**Background**
Small factories and warehouses still bring pallets to a roller conveyor with a hand truck and a driver. They want a low driverless pallet stacker that fetches a pallet from the floor, carries it along aisles shared with people, and sets it on the conveyor.

**Goals**
- Carry 1,000 kg, with the load's centre 500 mm from the fork heels.
- Take 1,000 x 1,200 mm open-bottom pallets from the long side. They stand on three runners. The clear height under the deck is 100 mm, and the two clear ways run from 75 to 450 mm either side of the centre line.
- Set pallets on a conveyor with its top at 550 mm. The space below it is free to 120 mm above the floor and 1,000 mm wide.
- Make a full lift with load in 8 s, and travel laden at 1 m/s.
- Work 8 hours at about 30 pallets a shift, on runs of some 50 m, and recharge without help. A flat truck must be chargeable by hand.

**Constraints**
- Turn on the spot, loaded, inside a 2.2 m circle.
- Stand no higher than 1.4 m, so that people see over it.
- Weigh no more than 550 kg empty, for the goods lift.
- Run indoors on dry concrete with joints and steps up to 3 mm.
- Meet ISO 3691-4 for driverless trucks.
- Volume is 1,000 a year. It is a middle-priced product: cost matters, but not before safety.
- The maker is a mid-sized truck builder with its own cutting, forming, machining, welding and painting. It has outside suppliers for castings, mouldings, forgings, gears, hydraulics and electronics.

## Design

**What the pallet and conveyor dictate**

The underside of the pallet's deck must rise to 550 + 100 = 650 mm, plus about 20 mm to clear the rollers. I set the fork top to travel from 85 to 735 mm, a lift of 650 mm. The low position leaves 15 mm under the pallet deck.

A counterbalanced truck fails on weight. With the load about 600 mm ahead of its front axle and its own centre 500 mm behind, it needs 1,000 x 600 / 500 = 1,200 kg to balance. The limit is 550 kg. The truck therefore needs legs under the load.

Forks above the legs also fail. A 72 mm leg and a 45 mm fork make 117 mm, and the pallet gives 100. So leg and fork go side by side in each clear way: a 190 mm leg, a 35 mm gap and a 120 mm fork take 345 of the 375 mm. That leaves 15 mm at each side for docking error.

**Wheels that turn the truck on the spot**

Two driven wheels steered by their speed difference would need swivelling wheels in the legs, and there is no height for those. I use one steered drive wheel on the centre line, with fixed rollers in the legs. At 90 degrees of steering, the truck turns about a point between the legs. The furthest bumper corner is then 989 mm away, so the circle is 1.98 m.

The load's centre lies 45 mm inside the leg pivots, which are 795 mm from the drive axis. The load puts 1,000 x 45 / 795 = 57 kg on the drive end and 943 kg on the legs. I allow another 120 kg there for the truck itself. Four 60 mm polyurethane rollers then carry about 265 kg each, against a rating of 600. They sit in pairs on rockers, so both rollers of a leg share the load on uneven concrete.

Two sprung castors steady the body. They move 4 mm down and 8 mm up, enough for 3 mm steps. Each presses with about 350 N; stiffer springs would take grip from the drive wheel.

**Lifting 650 mm inside a low body**

A ram acting directly needs 650 mm of stroke plus 110 mm for foot, piston and gland. Standing on the base plate at 35 mm, it would reach 35 + 760 + 650 = 1,445 mm, over the height limit. A central ram of 325 mm stroke with two leaf chains doubles the travel and fits under a 1,250 mm roof.

- Ram force: 2 x (1,000 + 76) kg x 9.81 = 21.1 kN, with the carriage taken as 76 kg.
- Pressure: 21.1 kN on a 50 mm bore (1,963 mm²) is 10.8 MPa before friction. The relief valve opens at 13 MPa, which allows about 1,150 kg after friction.
- Speed: 51 mm/s at the ram gives 102 mm/s at the forks, so a full lift takes 6.4 s. The flow is 6 l/min and the hydraulic power 1.1 kW, from a 2.2 kW pack.
- Chains: 10.6 kN shared by two BL444 chains of 44 kN gives a factor of 8.

A check valve holds the load, and a burst valve sits in the cylinder port.

**Carrying the load from fork to floor**

Each fork is a 6 mm S355 channel closed to a box, with two 10 mm webs at its root. At the heel it carries 4.9 kN x 0.5 m = 2.45 kN m, about 94 MPa nominal. The weld toe sees more, an estimated 210 MPa, so this joint goes on the fatigue rig first.

Four guide rollers, 430 mm apart in height, hold the carriage in two rolled channels. The load's moment about the chains is 9.81 kN x 571 mm = 5.6 kN m, or 6.5 kN on each roller.

Each leg has two 20 mm webs between a 6 mm top and a 6 mm floor. The rollers push up with 5.2 kN. Where the leg leaves the base plate, 430 mm from its pivot, the stress is about 52 MPa.

**Force at each driven axis**

- Traction: rolling at 2 % takes 1,480 x 9.81 x 0.02 = 290 N, or 30 N m at the 210 mm wheel. A 750 W servo through 25:1 gives 55 N m rated and 140 peak, and 1.3 m/s at rated speed. The peak pushes with 1.33 kN. The empty truck has about 2.8 kN on the wheel, which grips to about 1.4 kN at a friction of 0.5.
- Steering: turning the loaded wheel at a standstill takes about 0.7 x 3.4 kN x 70/4 mm = 42 N m. The gearmotor's 40 N m through a 92:20 gear pair gives about 175 after losses, of which I count on 150. A four-point slewing ring carries the drive.
- Brake: 6 N m x 25 at the wheel stops the laden truck at about 1 m/s².

**Plate, sheet and one press die**

At 1,000 a year, the frame is laser-cut S355 plate and two sawn mast channels, welded in a jig. The deck's holes for the drive, and the leg pivots, are drilled or reamed after welding, because weld shrinkage would move them. The skin is 2 mm sheet with two rolled front corners. Brackets are galvanised sheet and need no paint.

The fork's flanges taper to 18 mm at the tip and would slip off a brake's V die, so the forks get a channel die.

Bought parts are the wheel gearbox, motors, slewing ring, cylinder, power pack, chains, bearings, wheels and electrics.

**People in the aisle**

Two scanners look out under the bumper, 40 mm above the floor. Two more look along the legs at 150 mm. The truck travels laden with its fork top at 300 mm, so the pallet's runners are at 200 mm and the rear scanners see beneath them.

The bumper has 12 mm of rubber backed by a steel beam. At its thinnest the beam is 10 mm deep, and the full 1.33 kN push gives 256 MPa there, even if its ends are taken as free. A closed guard covers ram and chains between the forks.

**Leads that twist, leads that rise**

The six leads of the steered drive meet on the steering axis and stand in a free loop of about 60 mm radius, so the sweep only twists them. The carriage's sensors are fed through an energy chain with a 28 mm bend radius. The control supply branches off ahead of the main contactor, so encoders stay alive in an emergency stop.

**Building it and getting back in**

Rollers and castor modules go on the frame first, then ram, limit switches and fixed chain anchors. The steered drive slides in from the front. The carriage drops into the channels from above, the chains are reeved, and a bar closes the mast. Power pack, battery and electrical panel follow, then beam, bumper and skin. For service, cover and skirt come off first, then the beam with its two screws, which frees the way for drive and castors. The chains are levelled at the carriage with the mast guard off.

**Check against the brief**

- 1,000 kg at 500 mm: the fork's nominal 94 MPa is well under the 355 MPa yield of S355. The heel weld governs, and its life isn't shown: it must be worked out for the estimated 210 MPa and proved on the rig.
- Pallet entry: the sizes fit, with 15 mm in height and at each side. Docking must be accurate: offset and angle together must stay within that, which is to be tested.
- Conveyor: met, with 735 mm against 670 needed, and 72 mm legs under 120, 870 mm across in 1,000.
- Lift in 8 s: 6.4 s by calculation, to be tested.
- 1 m/s laden: 1.3 m/s at rated motor speed, to be tested with load.
- Turning circle: met, 1.98 m against 2.2; the pallet's corners stay inside it, at 811 mm from the centre.
- Height: met, 1,250 mm against 1,400.
- Mass: estimated at 480 kg, to be weighed.
- 3 mm steps: to be tested on the move; the castors follow them, and the base plate clears the floor by 15 mm. Missed from a standstill with load: two 60 mm rollers against such a step need about 0.48 x 5.2 kN = 2.5 kN, and the drive pushes with 1.33 kN at most. The control program must therefore back the truck off by 0.3 m and take the step at 0.3 m/s, a routine that isn't in the model yet: raising the leg pivots by half the step takes 10.4 kN x 1.5 mm = 16 J, and the moving truck holds 67 J. The rated torque pushes with 524 N, and less the 290 N of rolling it gives 234 N x 0.3 m = 70 J, so the run-up is long enough. This costs a few seconds and needs clear floor behind the truck. Where it docks, the truck may do only 0.1 m/s and holds 7 J, so the drive must push it up the rest: its peak, less rolling, adds 1.04 kN x 13 mm = 14 J; both speeds are to be tested with full load.
- Eight hours: to be tested, and tight. The battery holds 24 V x 80 Ah = 1.92 kWh, and the electronics may take 170 W, or 1.36 kWh. That leaves about 19 Wh a pallet. Charging at 50 A between jobs is the reserve.
- Charging: two bumper contacts and a hand socket are drawn; at 50 A a full charge takes 1.6 h. Docking on the contacts without help is to be tested.
- ISO 3691-4: to be tested, once the stopping distances and the performance level of each safety function are worked out.
- Middle price at 1,000 a year: not costed; parts and labour must be priced before release.

The bumper beam is no crash structure. Docking at 0.1 m/s brings 7 J, or at least 0.6 kN on average over 12 mm of rubber; the peak is to be measured. A laden hit on a wall at 0.3 m/s would bend it, and the steered wheel sweeps close behind the beam and leaves it no more depth. This stays open: either the bumper moves forward for a deeper beam, sized for 67 J, or the buyer must be asked whether a new beam after such a hit will do.

design.py (build123d, millimetres) builds the pieces and their assembly, and ends with product, the parts list, where each made piece names the folder of its shop programs. Its other words: bodies: what moves as one, the first standing still; joins: how the copies of a body hold; joints: a tree, each at 0 in the pose drawn; stops: copies that meet at the end of a range; couples: gears, screws, belts and cables; rolls: how it runs on the floor; springs: their two ends; cables: drawn only; order: each copy with the way it comes from, and how far; show: about six seconds of the product at work; along: threaded on before the wire is fixed; carries: the load of its use; yearly: how many are made in a year; spec: the ratings, loads, sizes and flows of such a product; drives: what moves each axis; tools: tool points with their payload; unit: two parts of one bought reducer or screw. Part 1 of 5:

FILE: design.py
"""Driverless low-mast straddle stacker for 1000 kg.

x runs across the machine, y along the forks, z up. The origin lies on the floor, under the middle of the body's rear face.
One steered wheel drives it; a central ram lifts the forks through two leaf chains, at twice its own travel.
It takes open-bottom pallets of 1000 x 1200 from their long side, with the load's centre 500 mm from the fork heels.
"""

import math
from functools import cache

from build123d import *


# ---------------------------------------------------------------- skin
HALF, FRONT, HEIGHT, CORNER = 425, -340, 1250, 120  # half width, front face, top, radius of the front corners
SKIN, SKIN_BEND, SEAM_GAP = 2, 2, 1
INSIDE, INSIDE_FRONT = HALF - SKIN, FRONT + SKIN  # the faces that the skin lies on
ARC_X, ARC_Y = HALF - CORNER, FRONT + CORNER  # centre of a corner
SEAM_Y = -147  # where cover and console meet the side uprights
COVER_Z, BAND_Z, SLOPE_Z, SLOPE = 98, 1066, 1112, 45  # cover's foot, cover's top, foot of the slope, its angle
CREST_Y = FRONT + (HEIGHT - SLOPE_Z) / math.tan(math.radians(SLOPE))
OPENING, UPRIGHT_FOOT, APRON_Z = 215, 74, 1237  # half width of the mast opening, and the rear edges of the skin
SEAM_SCREW_Z, SEAM_SCREW_OFF = (112, 583, 1055), 12.5
TOP_SCREW_X, CONSOLE_SCREW_Z, FOOT_SCREW_Z = 88, 1077, 123
REAR_SCREW_X, ROOF_SCREW_X, ROOF_SCREW_Y = 380, 150, -40
CONSOLE_PLAY, CLINCH_D, ROOF_HOLE, ROOF_WASHER = 2, 7.1, 9, (5.3, 15, 2)  # the console clears the frame at each side, and its rear screws float
SKIN_HOLE, PANEL_HOLE = 6.6, 7.5  # M5 and M6 screws float in these, for the tolerance of the welded frame
SCREEN_W, SCREEN_H, SCREEN_RISE, SCREEN_AT = 240, 170, 8, 102  # SCREEN_AT: its middle, up the slope
GLASS_W, GLASS_H, PICTURE_W, PICTURE_H = 216, 150, 184, 116
SCREEN_CUT_W, SCREEN_CUT_H, SCREEN_DEEP = 222, 152, 32
GASKET_INSET, GASKET_W, GASKET_T, GASKET_GROOVE = 4.5, 4, 3, 2  # foam under the bezel, squeezed by a third
CLAMP_W, CLAMP_SCREW_X = 60, 70
STOP_X, BUTTON_X, BUTTON_AT, BUTTON_HOLE, COLLAR_D, COLLAR_T = 278, 188, 122, 22.5, 60, 1  # 22 mm control units, IEC 60947-5-1
KEY_EYE, KEY_EYE_D, KEY_RING_D, KEY_RING_WIRE, KEY_LEAN = 36, 5, 24, 1.4, 70  # the spare key hangs from its ring, and leans on the slope
LAMP_Z, LAMP_H, LAMP_FROM, LAMP_TO, LAMP_DEEP = 1090, 15, 14, 88, 10  # angles round the corner, from straight ahead
SKIRT, SKIRT_Z = 3, 46
SKIRT_SCREW_Y, SKIRT_SCREW_Z = (-160, -30), 56  # under the contact edge, where a key reaches them
EDGE_Z, EDGE_H, EDGE_DEEP = 77, 22, 12  # rubber contact edge
EDGE_LEAD_Y, EDGE_LEAD_Z = -200, 70
BEAM_Z, BEAM_DEEP, BEAM_PLAY, BEAM_LEG_X, BEAM_CHAMFER, BEAM_RECESS, BEAM_SWEEP = 74, 28, 1, 395, 38, 4, 113  # the steel behind the contact edge
CONTACT_X, CONTACT_Z, CONTACT_W, CONTACT_H, CONTACT_SCREW = 120, 57, 58, 10, 38  # charging contacts
CONTACT_PROUD, CONTACT_COLLAR = 6, 3  # the pad and its insulating collar both stand out beyond the screw heads

# ---------------------------------------------------------------- legs and forks
LEG_X, LEG_W, LEG_TIP, LEG_TOP, LEG_PLATE = 340, 190, 1090, 72, 6
LEG_CLEAR, LEG_BOX_END, LEG_RIB_END, LEG_RIB = 25, 670, 990, 8
LEG_WINDOW_X, LEG_WINDOW_Y, LEG_WINDOW = -40, 778, 42  # inboard of the leg's middle
LEG_INNER, LEG_FLOOR_END, HORN_Y = 126, 495, 150  # the base plate runs under each leg as far as HORN_Y
LEG_UNDER = LEG_TOP - LEG_PLATE
FORK_X, FORK_W, FORK_H, FORK_TIP, FORK_Z = 150, 120, 45, 1110, 547  # FORK_Z: height of the fork tops as drawn
FORK_TAPER, FORK_NOSE, FORK_WALL, FORK_BEND = 160, 18, 6, 14  # FORK_BEND: inside radius of the cold bends
FORK_LOW, STROKE = 85, 325  # lowest fork top and the ram's stroke
FORK_TRAVEL = 300  # fork top for travel with a load: the rear scanners see under the pallet
LIFTED = FORK_Z - FORK_LOW
RAM_OUT = LIFTED / 2
TIP_SENSOR_Y, HEEL_SENSOR_Z, HEEL_SENSOR_L = FORK_TIP - 55, 18, 32  # the heel sensors face the edge of the pallet's deck

# ---------------------------------------------------------------- frame
HEAVY, LIGHT = 20, 10  # plate thicknesses
BASE_Z, BASE_INSET, BASE_SLOT, ACCESS_D = 15, 28, 115, 28  # ACCESS_D: a socket reaches the ram's screw from below
BASE_TOP = BASE_Z + HEAVY
DECK_TOP, DECK_SLOT, DECK_STRIP_Y = 300, 120, -64
DECK_UNDER = DECK_TOP - HEAVY
REAR, LEG_ROOT = -SKIN, -SKIN - SKIN_BEND
POST_T, POST_W = 6, 45  # flat bar behind the side seams
FRAME_HALF = INSIDE - POST_T
BULK_Y, BULK_H, LOWER_BULK_X = -127, 160, (140, 412)  # BULK_Y: rear face of the bulkheads
BULK_FRONT = BULK_Y - LIGHT
RELIEF_HALF, RELIEF_H, BEAD_ROOM = 90, 25, 10  # the unwelded arch in the bulkhead; the room that a fillet weld is given
PILLAR_X, PILLAR_DEEP, WHEEL_GUARD_T = 138, 58, 4
MAST_Y, MAST_W, MAST_H, MAST_WALL, MAST_TOP = -49, 90, 40, 10, 1225  # rolled channel
MAST_X, MAST_FRONT = LEG_X - LEG_INNER / 2 - HEAVY, MAST_Y - MAST_W / 2  # back of the channel's web, its front flange
TIE_FRONT, TIE_Z = -150, (640, MAST_TOP - HEAVY)
HOOP_T, HOOP_Z, HOOP_H = 5, 1041, 46
TOP_BAR_HALF, TOP_BAR_FRONT = 305, -80
TOP_BAR_BOLTS = [(side * 280, y) for side in (1, -1) for y in (-25, -60)]
GUARD_T, GUARD_BEND, GUARD_HALF, GUARD_CROWN, GUARD_RISE, GUARD_SCREW_X = 3, 6, 85, 38, 17, 72
RISER_X, RISER_Y, RISER_D, CHARGE_LEAD_X, LIMIT_LEAD, LIMIT_LEAD_D = 393, -188, 26, 180, (-166, -76), 9  # cable ways through the deck
BAY_HALF, BAY_Z, BAY_SCREW_X, BAY_GROMMET = 290, 440, (-150, 0, 150), (-150, 520)  # wall between drive bay and mast
HOSE_WAY, HOSE_WAY_SIZE = (212, 524), (124, 44)

# ---------------------------------------------------------------- steered drive
AXIS_Y, WHEEL_D, WHEEL_W, WHEEL_PCD = -215, 210, 70, 76
AXLE_Z = WHEEL_D / 2
HELICAL, BEVEL, LAYSHAFT_X = 3.125, 8, 55  # the two stages of the wheel gearbox, 25:1
HEAD_Z, HEAD_H, GEARBOX_PILOT = 214, 42, 60
MODULE, RING_TEETH, PINION_TEETH, BACKLASH, GEAR_W, RING_HUB = 2, 92, 20, 0.1, 20, 2
RING_Z = HEAD_Z + HEAD_H
SLEW_Z = RING_Z + GEAR_W + RING_HUB
SLEW_BORE, SLEW_RACE, SLEW_OD, SLEW_PILOT, SLEW_H = 80, 116, 165, 126, DECK_TOP - SLEW_Z
SLEW_INNER_PCD, SLEW_OUTER_PCD, SLEW_BOLTS, SPIGOT = 98, 148, 8, 3
DRIVE_PLATE, DRIVE_HALF, DRIVE_BOLT_X, DRIVE_BOLT_Y = 15, 165, 143, (-162, -222, -270)
DRIVE_TOP, DOWEL_Y, DOWEL_D, DOWEL_L, DOWEL_SLOT = DECK_TOP + DRIVE_PLATE, -192, 8, 28, 11
DECK_THROAT = SLEW_OD / 2 + 1  # it stops the drive over its dowel holes
DRIVE_TONGUE = 60  # half width of the drive plate where it reaches up to the arch
PINION_ANGLE, PINION_DISTANCE = -45, MODULE * (RING_TEETH + PINION_TEETH) / 2
PINION_X, PINION_Y = PINION_DISTANCE * math.cos(math.radians(PINION_ANGLE)), PINION_DISTANCE * math.sin(math.radians(PINION_ANGLE))
PINION_W, PINION_BORE, PINION_KEY, PINION_KEY_TO, KEYWAY_R = 22, 14, 5, 9.3, 0.5  # keyway DIN 6885, its corners rounded for the quench
STEER_NOSE, STEER_PCD = 50, 70
ADAPTER_H, ADAPTER_BORE, ADAPTER_FLOOR, FLAG_Z, FLAG_D, FLAG_L, FLAG_IN = 38, 50, 9, 30, 10, 35, 17
MOTOR_Z, MOTOR_L, MOTOR_PILOT, MOTOR_PCD = DECK_TOP + ADAPTER_H, 130, 70, 90  # 80 mm servo flange
BRAKE_D, BRAKE_L, BRAKE_PCD, BRAKE_SWITCH_X, BRAKE_SWITCH_TOP = 87, 36, 72, 50, 32
STOP_SLEEVE_H, HOME_X = 20, -88

# ---------------------------------------------------------------- castors and load rollers
CASTOR_X, CASTOR_Y, CASTOR_D, CASTOR_H, CASTOR_TRAIL, CASTOR_WELL = 240, -220, 80, 112, 24, 144
CASTOR_BOLTS = [(x, y) for x in (-40, 40) for y in (-30, 30)]
CARRIER_T, CARRIER_SIZE, GUIDE_X, DROOP, BUMP = 12, (116, 86), 40, 4, 8
GUIDE_D, GUIDE_PLAY, GUIDE_COLLAR, GUIDE_COLLAR_H, GUIDE_CLIP, GUIDE_WASHER = 16, 0.1, 24, 3, 12, (17, 30, 3)
BUSH_D, BUSH_L, BUSH_FLANGE, BUSH_FLANGE_T = 22, 16, 28, 3
SHELF_W, SHELF_H, SHELF_FRONT, SHELF_BEND = 150, 120, -242, 23  # its flanges hold each pin's two bushes 110 apart
SHELF_Z = CASTOR_H + CARRIER_T + GUIDE_COLLAR_H + BUMP + BUSH_FLANGE_T
SHELF_SCREWS = [(x, SHELF_H / 2 + z) for x in (-62, 62) for z in (-15, 15)]
E_CLIPS = {4: (9, 0.7, 3.4), 12: (23, 1.3, 10.2)}  # DIN 6799, by its groove: outside, thickness, mouth
GUIDE_GROOVE = GUIDE_COLLAR_H + BUMP + BUSH_L + DROOP  # heights on a guide pin count from the carrier's top
GUIDE_TOP = GUIDE_COLLAR_H + BUMP + SHELF_H + 2 * BUSH_FLANGE_T + DROOP
SPRING_D, SPRING_WIRE, SPRING_COILS, SPRING_FREE = 30, 3.5, 7, 104  # 180 N each: more would rob the drive wheel of its grip
SPRING_Z = GUIDE_GROOVE + E_CLIPS[GUIDE_CLIP][1] + GUIDE_WASHER[2]
SPRING_L = SHELF_Z + SHELF_H - LIGHT - CASTOR_H - CARRIER_T - SPRING_Z
ROLLER_D, ROLLER_W, ROLLER_SPREAD = 60, 100, 40
PIVOT_Y, PIVOT_Z, PIVOT_D, PIVOT_BUSH = 580, 44, 16, 18
ROCKER_T, ROCKER_PLAY, ROCKER_EAR, ROCKER_HALF, ROCKER_EAR_R = 10, 0.8, 17, 56, 6
AXLE_D, ROLLER_BEARING_D, ROLLER_BEARING_W = 20, 42, 12  # bearing 6004
AXLE_SHIM, AXLE_PIN_D, AXLE_PIN_L = (26, 2), 4, 30
ROCKER_INNER, CORE_SHOULDER = LEG_INNER / 2 - ROCKER_PLAY - ROCKER_T, ROLLER_W / 2 - ROLLER_BEARING_W
PRESS, RUN, LEAD = 0.03, 0.05, 0.5  # interference of a pin, running clearance, lead-in chamfer
SEAT_FIT, SLIP_FIT = 0.012, 0.014  # a bearing's turning outer ring is tight (M7), and its standing inner ring slides (g6)
CLIPS = {14: (13.4, 1), 16: (15.2, 1), 25: (23.9, 1.2), 52: (55, 2)}  # DIN 471 and 472: groove diameter, ring thickness
CLIP_PLAY = 0.1
PIVOT_GROOVE = LEG_INNER / 2 + HEAVY + 0.5

# ---------------------------------------------------------------- lift
BACK_Y, BACK_T = -10, 12  # rear face and thickness of the carriage plate
RIB_X, RIB_L, RIB_W = 35, 300, FORK_H - 2 * FORK_WALL  # heel ribs, from a fork's middle
SHANK_T, SHANK_RIM, SHANK_PLAY = 12, 14, 0.3  # SHANK_RIM: the metal round the fork's window, which takes the fillet welds
BACK_FRONT, HEEL_Y, FORK_L = BACK_Y - BACK_T, BACK_Y + RIB_W + SHANK_T, FORK_TIP - BACK_Y
CHEEK_X, CHEEK_FRONT, CHEEK_TOP, CHEEK_FOOT = 190, -90, 470, BASE_TOP - FORK_LOW  # heights from the fork top
BACK_TOP, SHANK_TOP = 450, 330
LUG_Z, LUG_W, LUG_NOSE, LUG_TENON, LUG_HALF, LUG_PLAY = 140, 36, 17, 96, 116, 0.5
WINDOW_Z, WINDOW_W, WINDOW_H = 220, 168, 360
GUIDE_ROLLER_D, GUIDE_ROLLER_Z, STUB_D, SHIM = 69.5, (-5, 425), 25, 1  # the roller's grade is picked to suit the channel, the shim to set the side play
RAM_Y, SHEAVE_R, CHAIN_X = -74, 38, 62
LIVE_Y, DEAD_Y = RAM_Y + SHEAVE_R, RAM_Y - SHEAVE_R
BORE, ROD_D, BARREL_D, FOOT_H, PISTON_H, GLAND_H, ROD_L = 50, 40, 60, 25, 40, 45, 445
PORT_X, PORT_H = 95, 40
ROD_Z = DECK_TOP + FOOT_H + RAM_OUT
CROSS_D, CROSS_HALF, CROSS_FLAT, CROSS_SOCKET, CROSS_SHOULDER, CROSS_END = 70, 45, 22, 8, 32, 76
CROSS_Z = ROD_Z + ROD_L + CROSS_FLAT - CROSS_SOCKET
SHEAVE_W, SHEAVE_D, SHEAVE_GROOVE, SHEAVE_LIP, SHEAVE_THROAT = 30, 84, 21, 3, 46
JOURNAL_D, SHEAVE_BEARING_D, SHEAVE_BEARING_W = 25, 52, 20.6  # bearing 3205
SHEAVE_X = CHAIN_X - SHEAVE_W / 2  # inner face
SEAT_X = SHEAVE_X + SHEAVE_LIP
CHAIN_PITCH, CHAIN_H, LEAF, CHAIN_PIN = 12.7, 12, 2.1, 5  # leaf chain BL444
CHAIN_LINKS, DEAD_LINKS, LIVE_LINKS = 85, 33, 13  # in all, and those at each end that never reach the sheave
ANCHOR_D, ANCHOR_HEAD, ANCHOR_EYE, ANCHOR_TAIL = 24, 22, 16, 60
ANCHOR_Z = DECK_TOP, FORK_Z + LUG_Z + HEAVY  # the faces that the anchors stand in
DEAD_RISE = 12  # the fixed anchors are screwed into the deck; the chains are levelled and taken up by the nuts on the carriage
LIVE_RISE = 2 * (CROSS_Z - ANCHOR_EYE) - sum(ANCHOR_Z) - CHAIN_LINKS * CHAIN_PITCH + math.pi * SHEAVE_R - DEAD_RISE
ANCHOR_SLOT, ANCHOR_SLOT_X, ANCHOR_SLOT_DEEP, ANCHOR_HOLE = 4.5, 2 * LEAF, 13, 5.1
ANCHOR_THREAD, ANCHOR_ROOT, ANCHOR_RELIEF = 12, 9.4, 4
WING_T, WING_BEND, WING_W, WING_RISE, WING_HALF = 4, 8, 40, 25, 82  # chain guard
STRAP_SCREW_X, STRAP_SCREW_Y = 39, -134
BUFFER_D, BUFFER_H = 25, 20
PACK_X, PACK_Y, PACK_FEET, HOSE_END, PACK_PORT_R = 305, -228, (50, 68), 53, 74
PACK_Z = DECK_TOP + BUFFER_H
HOSE_ANGLE = math.degrees(math.atan2(PACK_Y - RAM_Y, PACK_X - PORT_X))
HOSE_R = math.hypot(PACK_Y - RAM_Y, PACK_X - PORT_X) - PACK_PORT_R - HOSE_END
PACK_PORT_Z = DECK_TOP + PORT_H + HOSE_END + HOSE_R - PACK_Z
RELIEF_BAR, GAUGE_ANGLE, GAUGE_R, GAUGE_L = 130, 200, 62, 55  # the rated load takes 114 bar, with friction
WIRE_X, WIRE_Y, WIRE_FLAG_Z, WIRE_BOLT_X, WIRE_BOLT_Y = -130, -74, 430, 33, -16  # draw-wire encoder
SENSOR_HOLES, SENSOR_MID, SENSOR_L, SENSOR_W, SENSOR_H = (-12, 0), 4, 44, 16, 8  # of a flat sensor, along its axis
ACTIVE_X, ACTIVE_D, SENSOR_SEAT = 18, 12, 5  # an inductive switch senses through this spot of its top face only; its screws' heads are sunk
LIMIT_GAP, LIMIT_RISE, LIMIT_FOOT, LOW_LIMIT_Y = 3, 16, 34, -42  # each limit switch faces the left cheek across that gap
LIMIT_BOLTS = [(SENSOR_MID + x, LIMIT_RISE, -22) for x in (-12, 12)]  # in the foot of its bracket
LIMIT_CLIP_Z = (120, 200)
BRACKET_T, FLAG_W, FLAG_DROP, FLAG_SCREW_X, FLAG_SCREW_Z = 3, 44, 36, 12, -24
JUNCTION_X, JUNCTION_Z, JUNCTION_H, JUNCTION_SCREW_X = 144, 400, 50, 26
TIP_LEAD_X, ROW_CLIP_X, ROW_CLIP_Z, RISER_CLIP_X, RISER_CLIP_Z = 135, (-100, -35, 35, 100), -21, 130, (70, 190, 310)  # the sensors' leads, on the carriage plate
LEAD_D, PAIR_D, BUNDLE_D, P_CLIP_T, P_CLIP_LEG = 3, 6, 8, 1.2, 8  # P-clips for one, two and four leads
LOOP_D, LOOP_X, LOOP_W, LOOP_H, LOOP_R, LOOP_L = 6, 158, 16, 12, 28, 510  # the cable to the carriage, and the energy chain that it runs in
LOOP_END_Z, LOOP_END_L, LOOP_SCREW_X = 345, 20, 13
ARM_Z, ARM_W, ARM_FOOT_Z, ARM_FOOT_W, ARM_SCREW_X = 830, 46, 400, 20, 15  # the strip that the chain's fixed end hangs on and its run lies against

# ---------------------------------------------------------------- electrics
BATTERY_X, BATTERY_Y, BATTERY_W, BATTERY_DEEP, BATTERY_H, TIE_ROD_X = -280, -230, 185, 150, 300, 103
TRAY_LIP, TRAY_TAB_Y, TRAY_TAB_W, HOLD_T = 25, 45, 40, 6
SCANNER_W, SCANNER_H, SCANNER_HEAD, SCANNER_SCREW_X = 56, 54, 28, 16
FRONT_SCANNER, REAR_SCANNER = (352, -268, 54), (LEG_X, -33, 164)  # the top of each head
SHOE_W, SHOE_T = 66, 8  # the steel under and ahead of a front scanner's head
FIN_X, FIN_H, CRADLE_TOE, CRADLE_H, PITCH_SCREW_Y = 32, 40, 22, 44, 18  # a front scanner's cradle tilts on the fin of its bracket
SCAN_WINDOW, SCAN_LEAD_WAY = (140, SCANNER_HEAD + 8), (RISER_X - 4, 250)  # of the rear scanners
BRACKET_W, BRACKET_H, BRACKET_BOLT_X, BRACKET_BOLT_Z, BRACKET_SLOT = 50, 50, 14, 34, 10
PANEL_T, PANEL_HALF, PANEL_SCREW_X = 4, 400, (-380, -105, 105, 380)
PANEL_Y = TIE_FRONT - PANEL_T
ROW = (765, 975, 1150)  # heights of the three rows on the panel
UNITS = {  # screwed to the panel: x, z, width, height, depth
    "Main fuse": (-368, ROW[0], 34, 100, 40),
    "Tap block": (-292, ROW[0], 60, 100, 45),
    "Main contactor": (-205, ROW[0], 54, 76, 60),
    "Bus block": (-84, ROW[0], 130, 60, 45),
    "Traction drive": (56, ROW[0], 88, 120, 50),
    "Steering drive": (170, ROW[0], 86, 110, 45),
    "Pump contactor": (270, ROW[0], 54, 76, 60),
    "Charge contactor": (-345, ROW[1], 44, 64, 52),
    "Pump controller": (305, ROW[1], 116, 84, 48),
    "Computer": (-285, ROW[2], 190, 84, 40),
    "Ceiling camera": (-145, 1200, 30, 50, 30),
    "Speaker": (300, ROW[2], 70, 70, 32),
}
RAIL_X, RAIL_L, RAIL_SCREWS = -115, 370, (-175, 0, 175)  # top-hat rail 35 x 7.5, EN 60715
RAIL_UNITS = {  # clipped to the rail
    "Converter": (-270, ROW[1], 52, 90, 80),
    "Fuse terminals": (-205, ROW[1], 72, 60, 55),
    "Precharge relay": (-152, ROW[1], 28, 80, 65),
    "Safety controller": (-54, ROW[1], 162, 96, 85),
    "Router": (47, ROW[1], 34, 90, 75),
}
EAR, EAR_T, PLUG_H, PLUG_DEEP = 12, 3, 8, 24  # a unit's mounting ears; its plugs, and how far they stand off the panel
PLUGS = {  # each unit's plugs: offset across, and +1 on top or -1 below
    "Main fuse": {"in": (0, -1), "out": (0, 1)},
    "Tap block": {"charge": (-22, 1), "control": (-7, 1), "precharge": (7, 1), "in": (22, 1), "socket": (-20, -1), "out": (15, -1)},
    "Main contactor": {"in": (0, -1), "out": (-12, 1), "coil": (14, 1)},
    "Bus block": {
        "control": (-56, 1), "plus": (-42, 1), "precharge": (-28, 1), "pump plus": (-14, 1), "pump minus": (0, 1), "traction plus": (14, 1),
        "traction minus": (28, 1), "steering plus": (42, 1), "steering minus": (56, 1), "socket": (-40, -1), "minus": (-14, -1), "charge": (46, -1),
    },
    "Traction drive": {
        "plus": (-37, 1), "minus": (-23, 1), "stop": (-9, 1), "logic": (7, 1), "bus in": (23, 1), "bus out": (37, 1),
        "speed": (-37, -1), "U": (-22, -1), "V": (-8, -1), "W": (6, -1), "encoder": (22, -1),
    },
    "Steering drive": {"plus": (-35, 1), "minus": (-21, 1), "angle": (-7, 1), "logic": (7, 1), "bus in": (21, 1), "bus out": (35, 1), "encoder": (-28, -1), "motor": (-6, -1), "battery": (22, -1)},
    "Pump contactor": {"out": (-15, 1), "coil": (0, 1), "in": (15, 1)},
    "Charge contactor": {"in": (10, -1), "out": (-12, -1), "coil": (0, 1)},
    "Pump controller": {"plus": (-50, -1), "minus": (-33, -1), "bus": (-15, -1), "motor plus": (4, -1), "logic": (20, -1), "motor minus": (36, -1)},
    "Computer": {"supply": (-80, -1), "bus": (-54, -1), "router": (-28, -1), "screen": (-2, -1), "pallet": (24, -1), "ceiling": (50, -1), "speaker": (76, -1)},
    "Ceiling camera": {"lead": (0, -1)},
    "Speaker": {"lead": (0, -1)},
    "Converter": {"plus": (-14, -1), "minus": (14, -1), "key": (-10, 1), "out": (10, 1)},
    "Fuse terminals": {"in": (-18, 1), "computer": (0, 1), "safety": (18, 1), "router": (-28, -1), "board": (-14, -1), "traction": (0, -1), "steering": (14, -1), "pump": (28, -1)},
    "Precharge relay": {"in": (-7, -1), "out": (7, -1), "coil": (0, 1)},
    "Safety controller": {
        "supply": (-70, 1), "precharge": (-56, 1), "socket": (-42, 1), "stop left": (-28, 1), "start": (-14, 1), "key": (0, 1), "stop right": (14, 1), "board": (28, 1),
        "edge": (42, 1), "load": (56, 1), "pump": (70, 1),
        "main": (-70, -1), "height": (-56, -1), "front left": (-42, -1), "rear left": (-28, -1), "drives": (-14, -1), "speed": (0, -1), "brake": (14, -1), "angle": (28, -1),
        "front right": (42, -1), "rear right": (56, -1), "router": (70, -1),
    },
    "Router": {"computer": (-9, 1), "aerials": (9, 1), "supply": (-9, -1), "safety": (9, -1)},
}
BOARD_X, BOARD_W, BOARD_H, BOARD_T, BOARD_LIFT = 145, 120, 80, 1.6, 10
BOARD_HOLES = [(x, y) for x in (-55, 55) for y in (-35, 35)]
BOARD_PLUGS = {  # offset across, and +1 at the upper edge or -1 at the lower
    "supply": (-43, -1), "brake": (-30, -1), "valve": (-17, -1), "drives": (-2, -1), "limits": (15, -1), "forks": (36, -1),
    "computer": (-40, 1), "top switch": (-22, 1), "charge": (-4, 1), "lamps": (14, 1), "fan": (32, 1), "stop": (44, 1),
}
BOARD_PLUG_Y = 30
RECESS_Y, RECESS_Z, RECESS_W, RECESS_H, RECESS_DEEP, RECESS_SCREW_X = -66, 815, 104, 190, 34, 36  # in the left side, where no load covers it
RECESS_PLAY, SWITCH_PLATE_W, SWITCH_PLATE_TOP, TERMINAL_L = 2, 100, 900, 16  # the tray stands clear of the upright, on a plate of the frame
RECESS_BACK = SKIN + POST_T  # from the tray's floor to the back of that plate
HANDLE_AT, HANDLE_H, HANDLE_SHAFT, ISOLATOR_W, ISOLATOR_DEEP = 42, 30, 8, 86, 60  # HANDLE_AT and SOCKET_AT: above the middle of the recess
SOCKET_AT, SOCKET_D, SOCKET_DEEP = -52, 44, 35
FAN_X, FAN_W, FAN_PITCH, FAN_BORE, VENT_W, VENT_X = 170, 80, 71.5, 76, 8, range(-24, 25, 12)
GROMMETS = {"left": (-150, 1062), "side": (-372, 1050), "loop": (LOOP_X, 880)}
RECESS_PLUGS, GROMMET_OFF = (("Main fuse", "out"), ("Tap block", "in"), ("Tap block", "socket"), ("Bus block", "socket")), 32  # each has a grommet this far off
CABLE_RINGS = [(-60, 674), (-336, 870), (-240, 874), (71, 874), (214, 868), (365, 868), (-248, 1064), (115, 1060)]
RING_H, RING_DEEP, RING_W, RING_T, RING_GAP = 68, 52, 10, 2.5, 12
SLACK_X, SLACK_Y, SLACK_FOOT, SLACK_TOP, SLACK_R, SLACK_LAYER = -150, -255, 600, 805, 60, 4  # the loop of the steered drive's leads
ANTENNAS, ANTENNA_H = [(RECESS_Y, 1130), (RECESS_Y, 1010)], 9  # on the left side
CAMERA_X, CAMERA_Y, CAMERA_Z, CAMERA_BOLT_X = -345, -22, TIE_Z[1] - 18, 42

PITCH = {3: 0.5, 4: 0.7, 5: 0.8, 6: 1, 8: 1.25, 10: 1.5, 12: 1.75}  # ISO 261
CLEAR = {3: 3.4, 4: 4.5, 5: 5.5, 6: 6.6, 8: 9, 10: 11, 12: 13.5}  # ISO 273
SIDES = (1, -1)
UP, DOWN = (Align.CENTER, Align.CENTER, Align.MIN), (Align.CENTER, Align.CENTER, Align.MAX)
X, Y, Z = Vector(1, 0, 0), Vector(0, 1, 0), Vector(0, 0, 1)
CUT = Mode.SUBTRACT


# ================================================================ sketches and tools
def outline(*corners):
    """A polygon; a corner's third number rounds it."""
    with BuildSketch() as face:
        Polygon(*[corner[:2] for corner in corners], align=None)
        for x, y, *radius in corners:
            if radius and radius[0]:
                fillet(face.vertices().sort_by_distance((x, y, 0))[0], radius[0])
    return face.sketch


def symmetric(*corners):
    """A polygon from the corners of its right half."""
    return outline(*corners, *[(-x, *rest) for x, *rest in reversed(corners) if x])


def band(points, thickness, radius):
    """The section of a bent sheet, whose metal lies to the left of the points."""
    points = [Vector(*point) for point in points]
    normals = [Z.cross(b - a).normalized() for a, b in zip(points, points[1:])]
    near, far = [], []
    for point, before, after in zip(points, [normals[0], *normals], [*normals, normals[-1]]):
        other, turn = point + (before + after) * thickness / (1 + before.dot(after)), before.cross(after).Z
        radii = (0, 0) if abs(turn) < 1e-9 else (radius + thickness, radius) if turn > 0 else (radius, radius + thickness)
        near.append((point.X, point.Y, radii[0]))
        far.append((other.X, other.Y, radii[1]))
    return outline(*near, *reversed(far))


def wrap(out, thickness, end):
    """The plan of a sheet round the front of the body, its outside standing 'out' off the cover's."""
    return band([(-HALF - out, end), (-HALF - out, FRONT - out), (HALF + out, FRONT - out), (HALF + out, end)], thickness, CORNER + out - thickness)


def profile(*corners):
    """Half the section of a round piece, as (radius, z)."""
    return Plane.XZ * outline(*corners)


def polar(radius, angle):
    return radius * math.cos(math.radians(angle)), radius * math.sin(math.radians(angle))


def circle_of(diameter, count, first=None):
    return [polar(diameter / 2, (180 / count if first is None else first) + k * 360 / count) for k in range(count)]


def facing(at, way):
    """A place whose z axis points that way."""
    return Plane(at, z_dir=way).location


def teeth(count):
    """An involute spur gear of 20 degrees, with a tooth on +x."""
    pitch = MODULE * count / 2
    base, tip, root = pitch * math.cos(math.radians(20)), pitch + MODULE, pitch - 1.25 * MODULE
    involute = lambda r: math.degrees(math.sqrt((r / base) ** 2 - 1) - math.acos(base / r))
    half = lambda r: 90 / count - math.degrees(BACKLASH / 2 / pitch) + involute(pitch) - involute(max(r, base))
    low = max(root, base)
    arc = lambda *points: Edge.make_three_point_arc(*[polar(*point) for point in points])
    edges, step = [], 360 / count
    for middle in (k * step for k in range(count)):
        for side in SIDES:
            edges.append(arc(*[(r, middle + side * half(r)) for r in (low, (low + tip) / 2, tip)]))
            if root < base:
                edges.append(Edge.make_line(*[polar(r, middle + side * half(r)) for r in (root, base)]))
        edges.append(arc((tip, middle - half(tip)), (tip, middle), (tip, middle + half(tip))))
        edges.append(arc((root, middle + half(root)), (root, middle + step / 2), (root, middle + step - half(root))))
    return Face(Wire(edges))


@cache
def blind(d, depth, core=0):
    """A hole from z = 0 down to its drill's point; a tapped one runs on at its core size for three pitches."""
    end, r = (depth + 3 * PITCH[d], (d - PITCH[d]) / 2) if core else (depth, d / 2)
    step = [(d / 2, -depth), (r, -depth)] if core else []
    with BuildPart() as hole:
        revolve(profile((0, 0), (d / 2, 0), *step, (r, -end), (0, -end - r / math.tan(math.radians(59)))), Axis.Z)
    return hole.part


def tapped(d, depth):
    return blind(d, depth, core=1)


def piercing(d, depth):
    """A plain hole from z = 0 down."""
    return Solid.make_cylinder(d / 2, depth, Plane(origin=(0, 0, 0), z_dir=(0, 0, -1)))


def both(*points):
    """The points, and their images on the left."""
    return [(side * x, *rest) for side in SIDES for x, *rest in points]


# ================================================================ frame: S355, laser-cut, welded in a jig, powder coated
BRACKET_BOLTS = [(x + side * BRACKET_BOLT_X, z + SCANNER_H + BRACKET_BOLT_Z) for x, _, z in (FRONT_SCANNER, REAR_SCANNER) for side in SIDES]
DRIVE_BOLTS, DOWELS = both(*[(DRIVE_BOLT_X, y) for y in DRIVE_BOLT_Y]), both((DRIVE_BOLT_X, DOWEL_Y))
PACK_MOUNTS = [(PACK_X + x * PACK_FEET[0], PACK_Y + y * PACK_FEET[1]) for x in SIDES for y in SIDES]
TIE_RODS = [(BATTERY_X + side * TIE_ROD_X, BATTERY_Y) for side in SIDES]
WIRE_BOLTS = [(WIRE_X + side * WIRE_BOLT_X, WIRE_Y + WIRE_BOLT_Y) for side in SIDES]
CAMERA_BOLTS = [(CAMERA_X + side * CAMERA_BOLT_X, CAMERA_Y) for side in SIDES]
MAST_NOTCH = [(MAST_X, REAR), (MAST_X, MAST_FRONT)]
ROOF_SCREWS = both((ROOF_SCREW_X, ROOF_SCREW_Y))
BEAM_BACK, BEAM_MID = INSIDE_FRONT + BEAM_DEEP, BEAM_Z + HEAVY / 2
LIMITS = [
    Plane((LIMIT_GAP + SENSOR_H - CHEEK_X, LOW_LIMIT_Y - ACTIVE_X, BASE_TOP + LIMIT_RISE), x_dir=Y, z_dir=-X).location,  # on the base plate, facing the cheek's inner face
    Plane((ACTIVE_X - CHEEK_X - HEAVY / 2, CHEEK_FRONT - LIMIT_GAP - SENSOR_H, TIE_Z[1] - LIMIT_RISE), x_dir=-X, z_dir=Y).location,  # under the head tie, facing its front edge
]
LIMIT_FEET = [[(limit * Pos(at)).position for at in LIMIT_BOLTS] for limit in LIMITS]


def clip_reach(d):
    """From the cable in a P-clip to the clip's screw."""
    return d / 2 + P_CLIP_LEG


def make_base_plate():
    """Two horns run on under the legs, as their lower flanges; the front corners are open for castors and scanners."""
    edge, well, front = BULK_Y - POST_W, CASTOR_WELL / 2, FRONT + BASE_INSET
    bevel = CASTOR_Y + well - edge
    horn = [(MAST_X, 0, 8), (MAST_X, HORN_Y), (INSIDE, HORN_Y), (INSIDE, edge)]
    pocket = [(CASTOR_X + well, edge, 10), (CASTOR_X + well - bevel, edge + bevel, 10), (CASTOR_X - well, edge + bevel, 60), (CASTOR_X - well, front, 8)]
    with BuildPart() as plate:
        with BuildSketch():
            add(symmetric(*horn, *pocket))
            with Locations((0, AXIS_Y)):  # the drive slides out to the front
                Circle(BASE_SLOT, mode=CUT)
                Rectangle(2 * BASE_SLOT, -FRONT, align=(Align.CENTER, Align.MAX), mode=CUT)
            with Locations((0, RAM_Y - ACCESS_D / 2)):
                SlotCenterToCenter(ACCESS_D, ACCESS_D, rotation=90, mode=CUT)
        extrude(amount=HEAVY)
        with Locations(*[facing((x, 0, HEAVY / 2), Y) for x, in both((GUARD_SCREW_X,))]):
            add(tapped(5, 12), mode=CUT)
        with Locations(*[(at.X, at.Y, HEAVY) for at in LIMIT_FEET[0]]):
            add(tapped(4, 10), mode=CUT)
    return plate.part


@cache
def make_scanner_shoe():
    """Reaches from the base plate under a front scanner: what lies on the floor meets its nose before the optic."""
    with BuildPart() as shoe:
        with BuildSketch():
            Circle(SHOE_W / 2)
            Rectangle(SHOE_W, BULK_Y - POST_W - FRONT_SCANNER[1], align=(Align.CENTER, Align.MIN))
        extrude(amount=SHOE_T)
    return shoe.part


@cache
def make_frame_side():
    """Foot of the mast and web of a leg in one; drawn with y along x and z along y."""
    with BuildPart() as side:
        with BuildSketch():
            add(outline((BULK_Y, BASE_TOP), (HORN_Y, BASE_TOP), (HORN_Y, LEG_CLEAR), (LEG_BOX_END, LEG_CLEAR, 8), (LEG_BOX_END, LEG_UNDER - LEG_RIB, 8), (LEG_RIB_END, LEG_UNDER - LEG_RIB, 4), (LEG_RIB_END, LEG_UNDER), (LEG_ROOT, LEG_UNDER), (LEG_ROOT, DECK_UNDER), (BULK_Y, DECK_UNDER)))
            with Locations((PIVOT_Y, PIVOT_Z)):
                Circle(PIVOT_D / 2, mode=CUT)
            with Locations((SKIRT_SCREW_Y[1], SKIRT_SCREW_Z)):
                Circle(5 / 2, mode=CUT)
        extrude(amount=HEAVY)
    return side.part


@cache
def make_leg_top():
    """Its tongue runs on between the frame sides to the bulkhead, as the upper flange of the leg's root; the left leg takes it turned over."""
    with BuildPart() as top:
        with BuildSketch():
            add(symmetric((LEG_INNER / 2, BULK_Y), (LEG_INNER / 2, LEG_ROOT), (LEG_W / 2, LEG_ROOT), (LEG_W / 2, LEG_TIP, 5)))
            with Locations((LEG_WINDOW_X, LEG_WINDOW_Y)):
                RectangleRounded(LEG_WINDOW, LEG_WINDOW, 5, mode=CUT)
        extrude(amount=LEG_PLATE)
    return top.part


@cache
def make_leg_floor():
    with BuildPart() as floor:
        Box(LEG_INNER, LEG_FLOOR_END - HORN_Y, LEG_PLATE, align=(Align.CENTER, Align.MIN, Align.MIN))
    return floor.part


@cache
def make_leg_end():
    with BuildPart() as end:
        Box(LEG_INNER, LEG_UNDER - LEG_CLEAR - 8, LIGHT, align=(Align.CENTER, Align.MAX, Align.MIN))
    return end.part


@cache
def make_mast_channel():
    """The web's back lies on y = 0, the flanges point to +y."""
    with BuildPart() as channel:
        with BuildSketch():
            Rectangle(MAST_W, MAST_H, align=(Align.CENTER, Align.MIN))
            with Locations((0, MAST_WALL)):
                Rectangle(MAST_W - 2 * MAST_WALL, MAST_H, align=(Align.CENTER, Align.MIN), mode=CUT)
        extrude(amount=MAST_TOP - BASE_TOP)
    return channel.part


@cache
def make_lower_bulkhead():
    """Carries a castor, two scanners and an end of the bumper beam; drawn with z along y. The left side takes it turned over."""
    with BuildPart() as wall:
        with BuildSketch():
            with Locations((LOWER_BULK_X[0], BASE_TOP)):
                Rectangle(LOWER_BULK_X[1] - LOWER_BULK_X[0], DECK_UNDER - BASE_TOP, align=(Align.MIN, Align.MIN))
            with Locations((BEAM_LEG_X - BEAM_PLAY, BEAM_MID)):
                RectangleRounded(POST_W, HEAVY + 2 * BEAM_PLAY, BEAM_PLAY, align=(Align.MIN, Align.CENTER), mode=CUT)
            for d, places in ((8, [(CASTOR_X + x, SHELF_Z + z) for x, z in SHELF_SCREWS]), (5, BRACKET_BOLTS), (16, [SCAN_LEAD_WAY])):
                with Locations(*places):
                    Circle(d / 2, mode=CUT)
        extrude(amount=LIGHT)
    return wall.part


def make_wheel_guard():
    """Walls the steered wheel off from the mast, and props the deck under the ram."""
    with BuildPart() as guard:
        Box(2 * MAST_X, DECK_UNDER - BASE_TOP, WHEEL_GUARD_T, align=(Align.CENTER, Align.MIN, Align.MIN))
        with Locations(*[(LIMIT_LEAD[0] + clip_reach(LEAD_D), z - BASE_TOP, WHEEL_GUARD_T) for z in LIMIT_CLIP_Z]):
            add(piercing(4, WHEEL_GUARD_T), mode=CUT)
    return guard.part


@cache
def make_pillar():
    """Props the deck's front, backs the bumper beam and takes a screw of the cover; drawn with y along x and z along y."""
    back, step = INSIDE_FRONT + PILLAR_DEEP, BEAM_Z + HEAVY + 6
    with BuildPart() as pillar:
        extrude(outline((BEAM_BACK, BASE_TOP), (back, BASE_TOP), (back, DECK_UNDER), (INSIDE_FRONT, DECK_UNDER), (INSIDE_FRONT, step), (BEAM_BACK, step, 5)), HEAVY, dir=Z)
        with Locations(facing((INSIDE_FRONT, FOOT_SCREW_Z, HEAVY / 2), -X)):
            add(tapped(5, 12), mode=CUT)
        with Locations(facing((BEAM_BACK, BEAM_MID, HEAVY / 2), -X)):
            add(tapped(6, 14), mode=CUT)
    return pillar.part


def make_bumper_beam():
    """Backs the skirt round the front and both corners, and is screwed on, so that drive and castors still come out.

    It bears on the pillars; its ends stand in the lower bulkheads, and stop on the frame sides and the seam posts.
    """
    side, leg, end, post = INSIDE - BEAM_PLAY, FRAME_HALF - BEAM_PLAY / 2, BULK_Y - BEAM_PLAY, BULK_Y - POST_W
    outside = [(side, INSIDE_FRONT, CORNER - SKIN), (side, post - 20), (leg, post - 5), (leg, end, 4)]
    inside = [(BEAM_LEG_X, end, 4), (BEAM_LEG_X, BEAM_BACK + BEAM_CHAMFER, 12), (BEAM_LEG_X - BEAM_CHAMFER, BEAM_BACK, 12)]
    with BuildPart() as beam:
        with BuildSketch():
            add(symmetric(*outside, *inside))
            with Locations((0, AXIS_Y)):  # the steered wheel's sweep
                Circle(BEAM_SWEEP, mode=CUT)
            with Locations(*both((PILLAR_X, INSIDE_FRONT))):  # the screws' heads lie behind the skirt
                RectangleRounded(20, 2 * BEAM_RECESS, 3, mode=CUT)
        extrude(amount=HEAVY)
        with Locations(*[facing(at, Y) for at in both((PILLAR_X, BEAM_BACK, HEAVY / 2))]):
            add(piercing(PANEL_HOLE, BEAM_DEEP), mode=CUT)
    return beam.part


def make_deck():
    front = INSIDE_FRONT + POST_T
    with BuildPart() as deck:
        with BuildSketch():
            add(symmetric((40, LIVE_Y - 2, 8), (40, DECK_STRIP_Y, 5), (CHEEK_X - 10, DECK_STRIP_Y, 5), (CHEEK_X - 10, MAST_FRONT, 4), *MAST_NOTCH[::-1], (FRAME_HALF, REAR), (FRAME_HALF, front, CORNER - SKIN - POST_T)))
            with Locations((0, AXIS_Y)):
                Circle(DECK_THROAT, mode=CUT)
                Rectangle(2 * DECK_SLOT, -FRONT, align=(Align.CENTER, Align.MAX), mode=CUT)
            with Locations(*both((CHARGE_LEAD_X, front))):
                SlotOverall(44, 24, rotation=90, mode=CUT)
            with Locations(*both((FRAME_HALF, RISER_Y))):
                SlotCenterToCenter(2 * (FRAME_HALF - RISER_X), RISER_D, mode=CUT)
            for d, places in ((CLEAR[12], [(0, RAM_Y)]), (ANCHOR_THREAD, both((CHAIN_X, DEAD_Y))), (LIMIT_LEAD_D, [LIMIT_LEAD]), (10, DRIVE_BOLTS), (8, TIE_RODS), (6, PACK_MOUNTS)):
                with Locations(*places):
                    Circle(d / 2, mode=CUT)
        extrude(amount=HEAVY)
        with Locations(*[(x, y, HEAVY) for x, y in DOWELS]):
            add(blind(DOWEL_D - PRESS, DOWEL_L - DRIVE_PLATE + 1), mode=CUT)
        with Locations(*[(x, y, HEAVY) for x, y in WIRE_BOLTS]):
            add(tapped(4, 10), mode=CUT)
        with Locations(*[facing(at, Y) for at in both((REAR_SCREW_X, REAR, HEAVY / 2))]):
            add(tapped(5, 12), mode=CUT)
    return deck.part


BAY_SCREWS = [(x, (BAY_Z + DECK_TOP + BULK_H) / 2) for x in BAY_SCREW_X]


def make_bulkhead():
    """The rib that carries the ram's load across to the mast. No weld lies under its arch, where slewing ring, drive plate and chain anchors stand."""
    with BuildPart() as rib:
        extrude(symmetric((RELIEF_HALF, RELIEF_H, 10), (RELIEF_HALF, 0), (FRAME_HALF, 0), (FRAME_HALF, BULK_H)), LIGHT, dir=Z)
        with Locations(*[(x, z - DECK_TOP, LIGHT) for x, z in BAY_SCREWS]):
            add(piercing(5, LIGHT), mode=CUT)
    return rib.part


def make_bay_wall():
    """Closes the drive bay above the bulkhead: hands stay out of it, and its cables out of the chains; drawn with z along y."""
    with BuildPart() as wall:
        with BuildSketch():
            add(symmetric((BAY_HALF, BAY_Z, 8), (BAY_HALF, TIE_Z[0] - 2, 8)))
            with Locations(HOSE_WAY):
                SlotOverall(*HOSE_WAY_SIZE, mode=CUT)
            for d, places in ((CLEAR[5], BAY_SCREWS), (20, [BAY_GROMMET])):
                with Locations(*places):
                    Circle(d / 2, mode=CUT)
        extrude(amount=PANEL_T)
    return wall.part


def mast_tie(head):
    """Embraces both channels, and leaves the carriage free to pass."""
    with BuildPart() as tie:
        with BuildSketch():
            add(symmetric(*MAST_NOTCH[::-1], (FRAME_HALF, REAR), (FRAME_HALF, TIE_FRONT)))
            if head:
                with Locations(*TOP_BAR_BOLTS):
                    Circle(10 / 2, mode=CUT)
                with Locations(*CAMERA_BOLTS):
                    Circle(4 / 2, mode=CUT)
            else:
                with Locations((0, RAM_Y)):
                    Circle(BARREL_D / 2 + 0.3, mode=CUT)
                with Locations(*both((CHAIN_X, MAST_FRONT))):
                    RectangleRounded(30, 2 * (MAST_FRONT - DEAD_Y + 11), 5, mode=CUT)
                with Locations(*both((STRAP_SCREW_X, STRAP_SCREW_Y))):
                    Circle(6 / 2, mode=CUT)
        extrude(amount=HEAVY)
        with Locations(*[facing(at, Y) for at in both((REAR_SCREW_X, REAR, HEAVY / 2))]):
            add(tapped(5, 12), mode=CUT)
        with Locations(*[facing((x, TIE_FRONT, HEAVY / 2), -Y) for x in PANEL_SCREW_X]):
            add(tapped(6, 12), mode=CUT)
        if head:
            with Locations(*[facing((at.X, at.Y, 0), -Z) for at in LIMIT_FEET[1]]):
                add(tapped(4, 10), mode=CUT)
        else:
            with Locations(*[facing((LOOP_X + side * ARM_SCREW_X, MAST_FRONT, HEAVY / 2), Y) for side in SIDES]):
                add(tapped(5, 12), mode=CUT)
    return tie.part


def make_middle_tie():
    return mast_tie(head=False)


def make_head_tie():
    return mast_tie(head=True)


SEAM_SCREWS = [(SEAM_Y + side * SEAM_SCREW_OFF, z) for side in SIDES for z in SEAM_SCREW_Z]


@cache
def make_seam_post():
    """Backs the seam between cover and upright, and steps back out of the console's way; drawn with y along x and z along y."""
    front, neck, step = BULK_Y - POST_W, SEAM_Y + CONSOLE_PLAY, BAND_Z - CONSOLE_PLAY
    with BuildPart() as post:
        with BuildSketch():
            add(outline((front, BASE_TOP), (BULK_Y, BASE_TOP), (BULK_Y, MAST_TOP), (neck, MAST_TOP), (neck, step, 3), (front, step)))
            with Locations(*SEAM_SCREWS, (SKIRT_SCREW_Y[0], SKIRT_SCREW_Z)):
                Circle(5 / 2, mode=CUT)
        extrude(amount=POST_T)
    return post.part

def make_hoop():
    """Backs the seam between cover and console. Both are screwed to its front; its corners and sides stand clear of them."""
    half, end = INSIDE - CONSOLE_PLAY, BULK_Y - POST_W
    with BuildPart() as hoop:
        extrude(band([(-half, end), (-half, INSIDE_FRONT), (half, INSIDE_FRONT), (half, end)], HOOP_T, CORNER - HOOP_T), HOOP_H, dir=Z)
        with Locations(*[facing(at, -Y) for z in (CONSOLE_SCREW_Z, SEAM_SCREW_Z[-1]) for at in both((TOP_SCREW_X, INSIDE_FRONT, z - HOOP_Z))]):
            add(piercing(5, HOOP_T), mode=CUT)
    return hoop.part


def make_top_bar():
    """Closes the channels once the carriage is in, and carries its top buffers, the mast guard and the console's roof."""
    with BuildPart() as bar:
        with BuildSketch():
            add(symmetric((GUARD_HALF, 0), (GUARD_HALF + LIGHT, REAR), (TOP_BAR_HALF, REAR, 5), (TOP_BAR_HALF, TOP_BAR_FRONT, 5)))
            for d, places in ((CLEAR[10], TOP_BAR_BOLTS), (ROOF_HOLE, ROOF_SCREWS), (6, both((CHEEK_X + HEAVY / 2, MAST_Y)))):
                with Locations(*places):
                    Circle(d / 2, mode=CUT)
        extrude(amount=LIGHT)
        with Locations(*[facing(at, Y) for at in both((GUARD_SCREW_X, 0, LIGHT / 2))]):
            add(tapped(5, 12), mode=CUT)
    return bar.part


RECESS_SCREWS = both((RECESS_SCREW_X, HANDLE_AT), (RECESS_SCREW_X, SOCKET_AT))
RECESS_HOLES = (BUTTON_HOLE, [(0, HANDLE_AT)]), (SOCKET_D + 0.5, [(0, SOCKET_AT)]), (CLEAR[4], RECESS_SCREWS)


def make_switch_plate():
    """Stands on the middle tie and carries isolator and charging socket: they are wired, and checked, with the left upright off."""
    with BuildPart() as plate:
        with BuildSketch():
            add(symmetric((SWITCH_PLATE_W / 2, TIE_Z[0] + HEAVY - RECESS_Z), (SWITCH_PLATE_W / 2, SWITCH_PLATE_TOP - RECESS_Z, 8)))
            for d, places in RECESS_HOLES:
                with Locations(*places):
                    Circle(d / 2, mode=CUT)
        extrude(amount=POST_T)
    return plate.part


GUARD_SCREWS = both((GUARD_SCREW_X, BASE_Z + HEAVY / 2), (GUARD_SCREW_X, MAST_TOP + LIGHT / 2))


def make_mast_guard():
    """Covers ram and chains between the forks. It has no openings, and its raised middle keeps it stiff and clear of the carriage."""
    half = [(GUARD_CROWN, GUARD_RISE), (GUARD_CROWN + GUARD_RISE, 0), (GUARD_HALF, 0)]
    with BuildPart() as guard:
        with BuildSketch(Plane.XY.offset(BASE_Z)):
            add(band([*[(-x, y) for x, y in reversed(half)], *half], GUARD_T, GUARD_BEND))
        extrude(amount=MAST_TOP + 1.5 * LIGHT - BASE_Z)
        with Locations(*[facing((x, GUARD_T, z), Y) for x, z in GUARD_SCREWS]):
            add(piercing(SKIN_HOLE, GUARD_T), mode=CUT)
    return guard.part


# ================================================================ skin: DC01, laser-cut, rolled or folded, powder coated
SLOPE_PLANE = Plane((0, FRONT, SLOPE_Z), x_dir=X, z_dir=(0, -math.sin(math.radians(SLOPE)), math.cos(math.radians(SLOPE))))
COVER_SCREWS = [facing(at, -Y) for at in both((PILLAR_X, FRONT, FOOT_SCREW_Z), (TOP_SCREW_X, FRONT, SEAM_SCREW_Z[-1]))]
COVER_SCREWS += [facing((side * HALF, y, z), side * X) for side in SIDES for y, z in SEAM_SCREWS if y < SEAM_Y]
CONSOLE_SCREWS = [facing(at, -Y) for at in both((TOP_SCREW_X, FRONT, CONSOLE_SCREW_Z))]
SKIRT_OUT = SKIRT - SKIN
SKIRT_SCREWS = [facing((side * (HALF + SKIRT_OUT), y, SKIRT_SCREW_Z), side * X) for side in SIDES for y in SKIRT_SCREW_Y]
CONTACT_SCREWS = [facing(at, -Y) for off in (-CONTACT_SCREW, CONTACT_SCREW) for at in both((CONTACT_X + off, FRONT - SKIRT_OUT, CONTACT_Z))]


def upright_screws(side):
    along_seam = [facing((side * HALF, y, z), side * X) for y, z in SEAM_SCREWS if y > SEAM_Y]
    return along_seam + [facing((side * REAR_SCREW_X, 0, z + HEAVY / 2), Y) for z in (DECK_UNDER, *TIE_Z)]


def make_cover():
    with BuildPart() as cover:
        with BuildSketch(Plane.XY.offset(COVER_Z)):
            add(wrap(0, SKIN, SEAM_Y - SEAM_GAP / 2))
        extrude(amount=BAND_Z - COVER_Z)
        with Locations(*COVER_SCREWS):
            add(piercing(SKIN_HOLE, SKIN), mode=CUT)
    return cover.part


def upright(side):
    flange = HALF - 2 * (SKIN + SKIN_BEND) - OPENING
    with BuildPart() as panel:
        with BuildSketch(Plane.XY.offset(COVER_Z)):
            add(band([(side * HALF, SEAM_Y + SEAM_GAP / 2), (side * HALF, 0), (side * OPENING, 0)][::side], SKIN, SKIN_BEND))
        extrude(amount=HEIGHT - SKIN - COVER_Z)
        with Locations((side * (OPENING + flange / 2), -SKIN / 2, COVER_Z)):  # reaches down to the leg
            Box(flange, SKIN, COVER_Z - UPRIGHT_FOOT, align=DOWN)
        with Locations(*upright_screws(side)):
            add(piercing(SKIN_HOLE, SKIN), mode=CUT)
        with BuildSketch(Plane.XZ):  # windows of a rear scanner and of the pallet camera
            with Locations((side * REAR_SCANNER[0], REAR_SCANNER[2] - SCANNER_HEAD / 2)):
                RectangleRounded(*SCAN_WINDOW, 4)
            if side < 0:
                with Locations((CAMERA_X, CAMERA_Z)):
                    RectangleRounded(60, 24, 6)
        extrude(amount=SKIN, mode=CUT)
        if side < 0:
            with BuildSketch(Plane.YZ.offset(-HALF)):  # the recess and the aerials
                with Locations((RECESS_Y, RECESS_Z)):
                    RectangleRounded(RECESS_W, RECESS_H, 6)
                with Locations(*ANTENNAS):
                    Circle(CLEAR[12] / 2)
            extrude(amount=SKIN, mode=CUT)
    return panel.part


def make_upright_right():
    return upright(1)


def make_upright_left():
    return upright(-1)


def make_switch_recess():
    """A tray behind the left upright, for the isolator and the charging socket; the face of its floor lies on z = 0."""
    rim = RECESS_DEEP - RECESS_PLAY
    walls = lambda size: band([(size / 2, rim), (size / 2, 0), (-size / 2, 0), (-size / 2, rim)], SKIN, SKIN_BEND)
    with BuildPart() as tray:
        extrude(Plane.XZ * walls(RECESS_W), RECESS_H / 2 - 2 * SKIN_BEND, both=True)
        extrude(Plane.YZ * walls(RECESS_H), RECESS_W / 2 - 2 * SKIN_BEND, both=True)
        for d, places in RECESS_HOLES:
            with Locations(*places):
                add(piercing(d, SKIN), mode=CUT)
    return tray.part


def rim_height(angle):
    """Top of the console's wall, round a corner: the sloping sheet lies on it and leaves a vee for the weld."""
    rise, under = math.tan(math.radians(SLOPE)), SKIN / math.cos(math.radians(SLOPE))
    ahead, set_back = math.cos(math.radians(angle)), SKIN * math.sin(math.radians(SLOPE))
    return SLOPE_Z + rise * (CORNER - (CORNER - set_back * ahead) * ahead) - under - 0.05


def corner_plane(side, angle):
    """The upright plane through a corner's centre, that far round from straight ahead; its x runs outward."""
    ahead, across = polar(1, angle)
    out = Vector(side * across, -ahead, 0)
    return Plane((side * ARC_X, ARC_Y, 0), x_dir=out, z_dir=out.cross(Z))


def make_console_wall():
    top = HEIGHT - SKIN
    with BuildPart() as wall:
        with BuildSketch(Plane.XY.offset(BAND_Z + SEAM_GAP)):
            add(wrap(0, SKIN, SEAM_Y - SEAM_GAP / 2))
        extrude(amount=top - BAND_Z - SEAM_GAP)
        with Locations((0, FRONT, rim_height(0))):
            Box(2 * ARC_X, 20, HEIGHT - SLOPE_Z + 10, align=UP, mode=CUT)
        for side in SIDES:
            above = lambda a: outline((CORNER - 10, rim_height(a)), (CORNER + 10, rim_height(a)), (CORNER + 10, HEIGHT + 10), (CORNER - 10, HEIGHT + 10))
            loft([corner_plane(side, a) * above(a) for a in range(0, 91, 10)], mode=CUT)
            with BuildSketch(corner_plane(side, LAMP_FROM)):
                with Locations((CORNER, LAMP_Z + LAMP_H / 2)):
                    Rectangle(10, LAMP_H + 0.4)
            revolve(axis=Axis((side * ARC_X, ARC_Y, 0), side * Z), revolution_arc=LAMP_TO - LAMP_FROM, mode=CUT)
        crest = ARC_Y + (top - rim_height(90)) / math.tan(math.radians(SLOPE))
        extrude(Plane.YZ * outline((ARC_Y, rim_height(90)), (crest, top, SKIN_BEND), (SEAM_Y, top), (SEAM_Y, HEIGHT + 10), (ARC_Y, HEIGHT + 10)), HALF + 1, both=True, mode=CUT)
        with Locations(*CONSOLE_SCREWS):
            add(piercing(SKIN_HOLE, SKIN), mode=CUT)
    return wall.part


def make_console_top():
    reach, relief = CORNER / math.cos(math.radians(SLOPE)), CONSOLE_PLAY + 2 * SKIN + SKIN_BEND
    camera_x, _, _, _, camera_deep = UNITS["Ceiling camera"]
    with BuildPart() as top:
        extrude(Plane.YZ * band([(0, HEIGHT), (CREST_Y, HEIGHT), (FRONT, SLOPE_Z)], SKIN, SKIN_BEND), HALF, both=True)
        with Locations((0, 0, HEIGHT)):
            Box(2 * OPENING, 2 * relief, 10, mode=CUT)
        extrude(Plane.YZ * band([(-CONSOLE_PLAY, APRON_Z), (-CONSOLE_PLAY, HEIGHT), (-relief, HEIGHT)], SKIN, SKIN_BEND), OPENING - SKIN, both=True)
        with BuildSketch(SLOPE_PLANE):
            with Locations(*both((ARC_X + CORNER / 2, reach / 2))):
                Rectangle(CORNER, reach)
            with Locations(*both((ARC_X, reach))):
                Ellipse(CORNER, reach, mode=CUT)
            with Locations((0, SCREEN_AT)):
                RectangleRounded(SCREEN_CUT_W, SCREEN_CUT_H, 2)
            with Locations(*both((STOP_X, BUTTON_AT), (BUTTON_X, BUTTON_AT))):
                Circle(BUTTON_HOLE / 2)
        extrude(amount=-SKIN, mode=CUT)
        with Locations((camera_x, PANEL_Y - camera_deep / 2, HEIGHT)):  # the ceiling camera looks up
            add(piercing(28, SKIN), mode=CUT)
        with Locations(*[(x, y, HEIGHT) for x, y in ROOF_SCREWS]):  # two standoffs are clinched in flush, and vanish under the coat
            add(piercing(CLINCH_D, SKIN), mode=CUT)
    return top.part


def make_screen_clamp():
    """A bridge behind the screen: two screws draw the screen in, while its feet press on the console."""
    half, deep = SCREEN_CUT_W / 2 + 8, SCREEN_DEEP + SKIN
    with BuildPart() as clamp:
        extrude(Plane.XZ * band([(-half, -SKIN), (-half, -deep), (half, -deep), (half, -SKIN)], SKIN, SKIN_BEND), CLAMP_W / 2, both=True)
        with Locations(*both((CLAMP_SCREW_X, 0, -SCREEN_DEEP))):
            add(piercing(CLEAR[4], SKIN), mode=CUT)
    return clamp.part


@cache
def make_lamp_lens():
    """Opal acrylic about the corner's centre, pointing along +x; its ears are glued behind the wall."""
    half, inner = (LAMP_TO - LAMP_FROM) / 2, CORNER - SKIN
    with BuildPart() as lens:
        with BuildSketch():
            Circle(CORNER + 0.5)
            Rectangle(2 * CORNER + 2, 2 * polar(inner, half)[1] - 0.6, mode=Mode.INTERSECT)
            Circle(inner)
            Circle(CORNER - LAMP_DEEP, mode=CUT)
            add(outline((0, 0), polar(2 * CORNER, -half - 2), polar(2 * CORNER, half + 2)), mode=Mode.INTERSECT)
        extrude(amount=LAMP_H)
    return lens.part
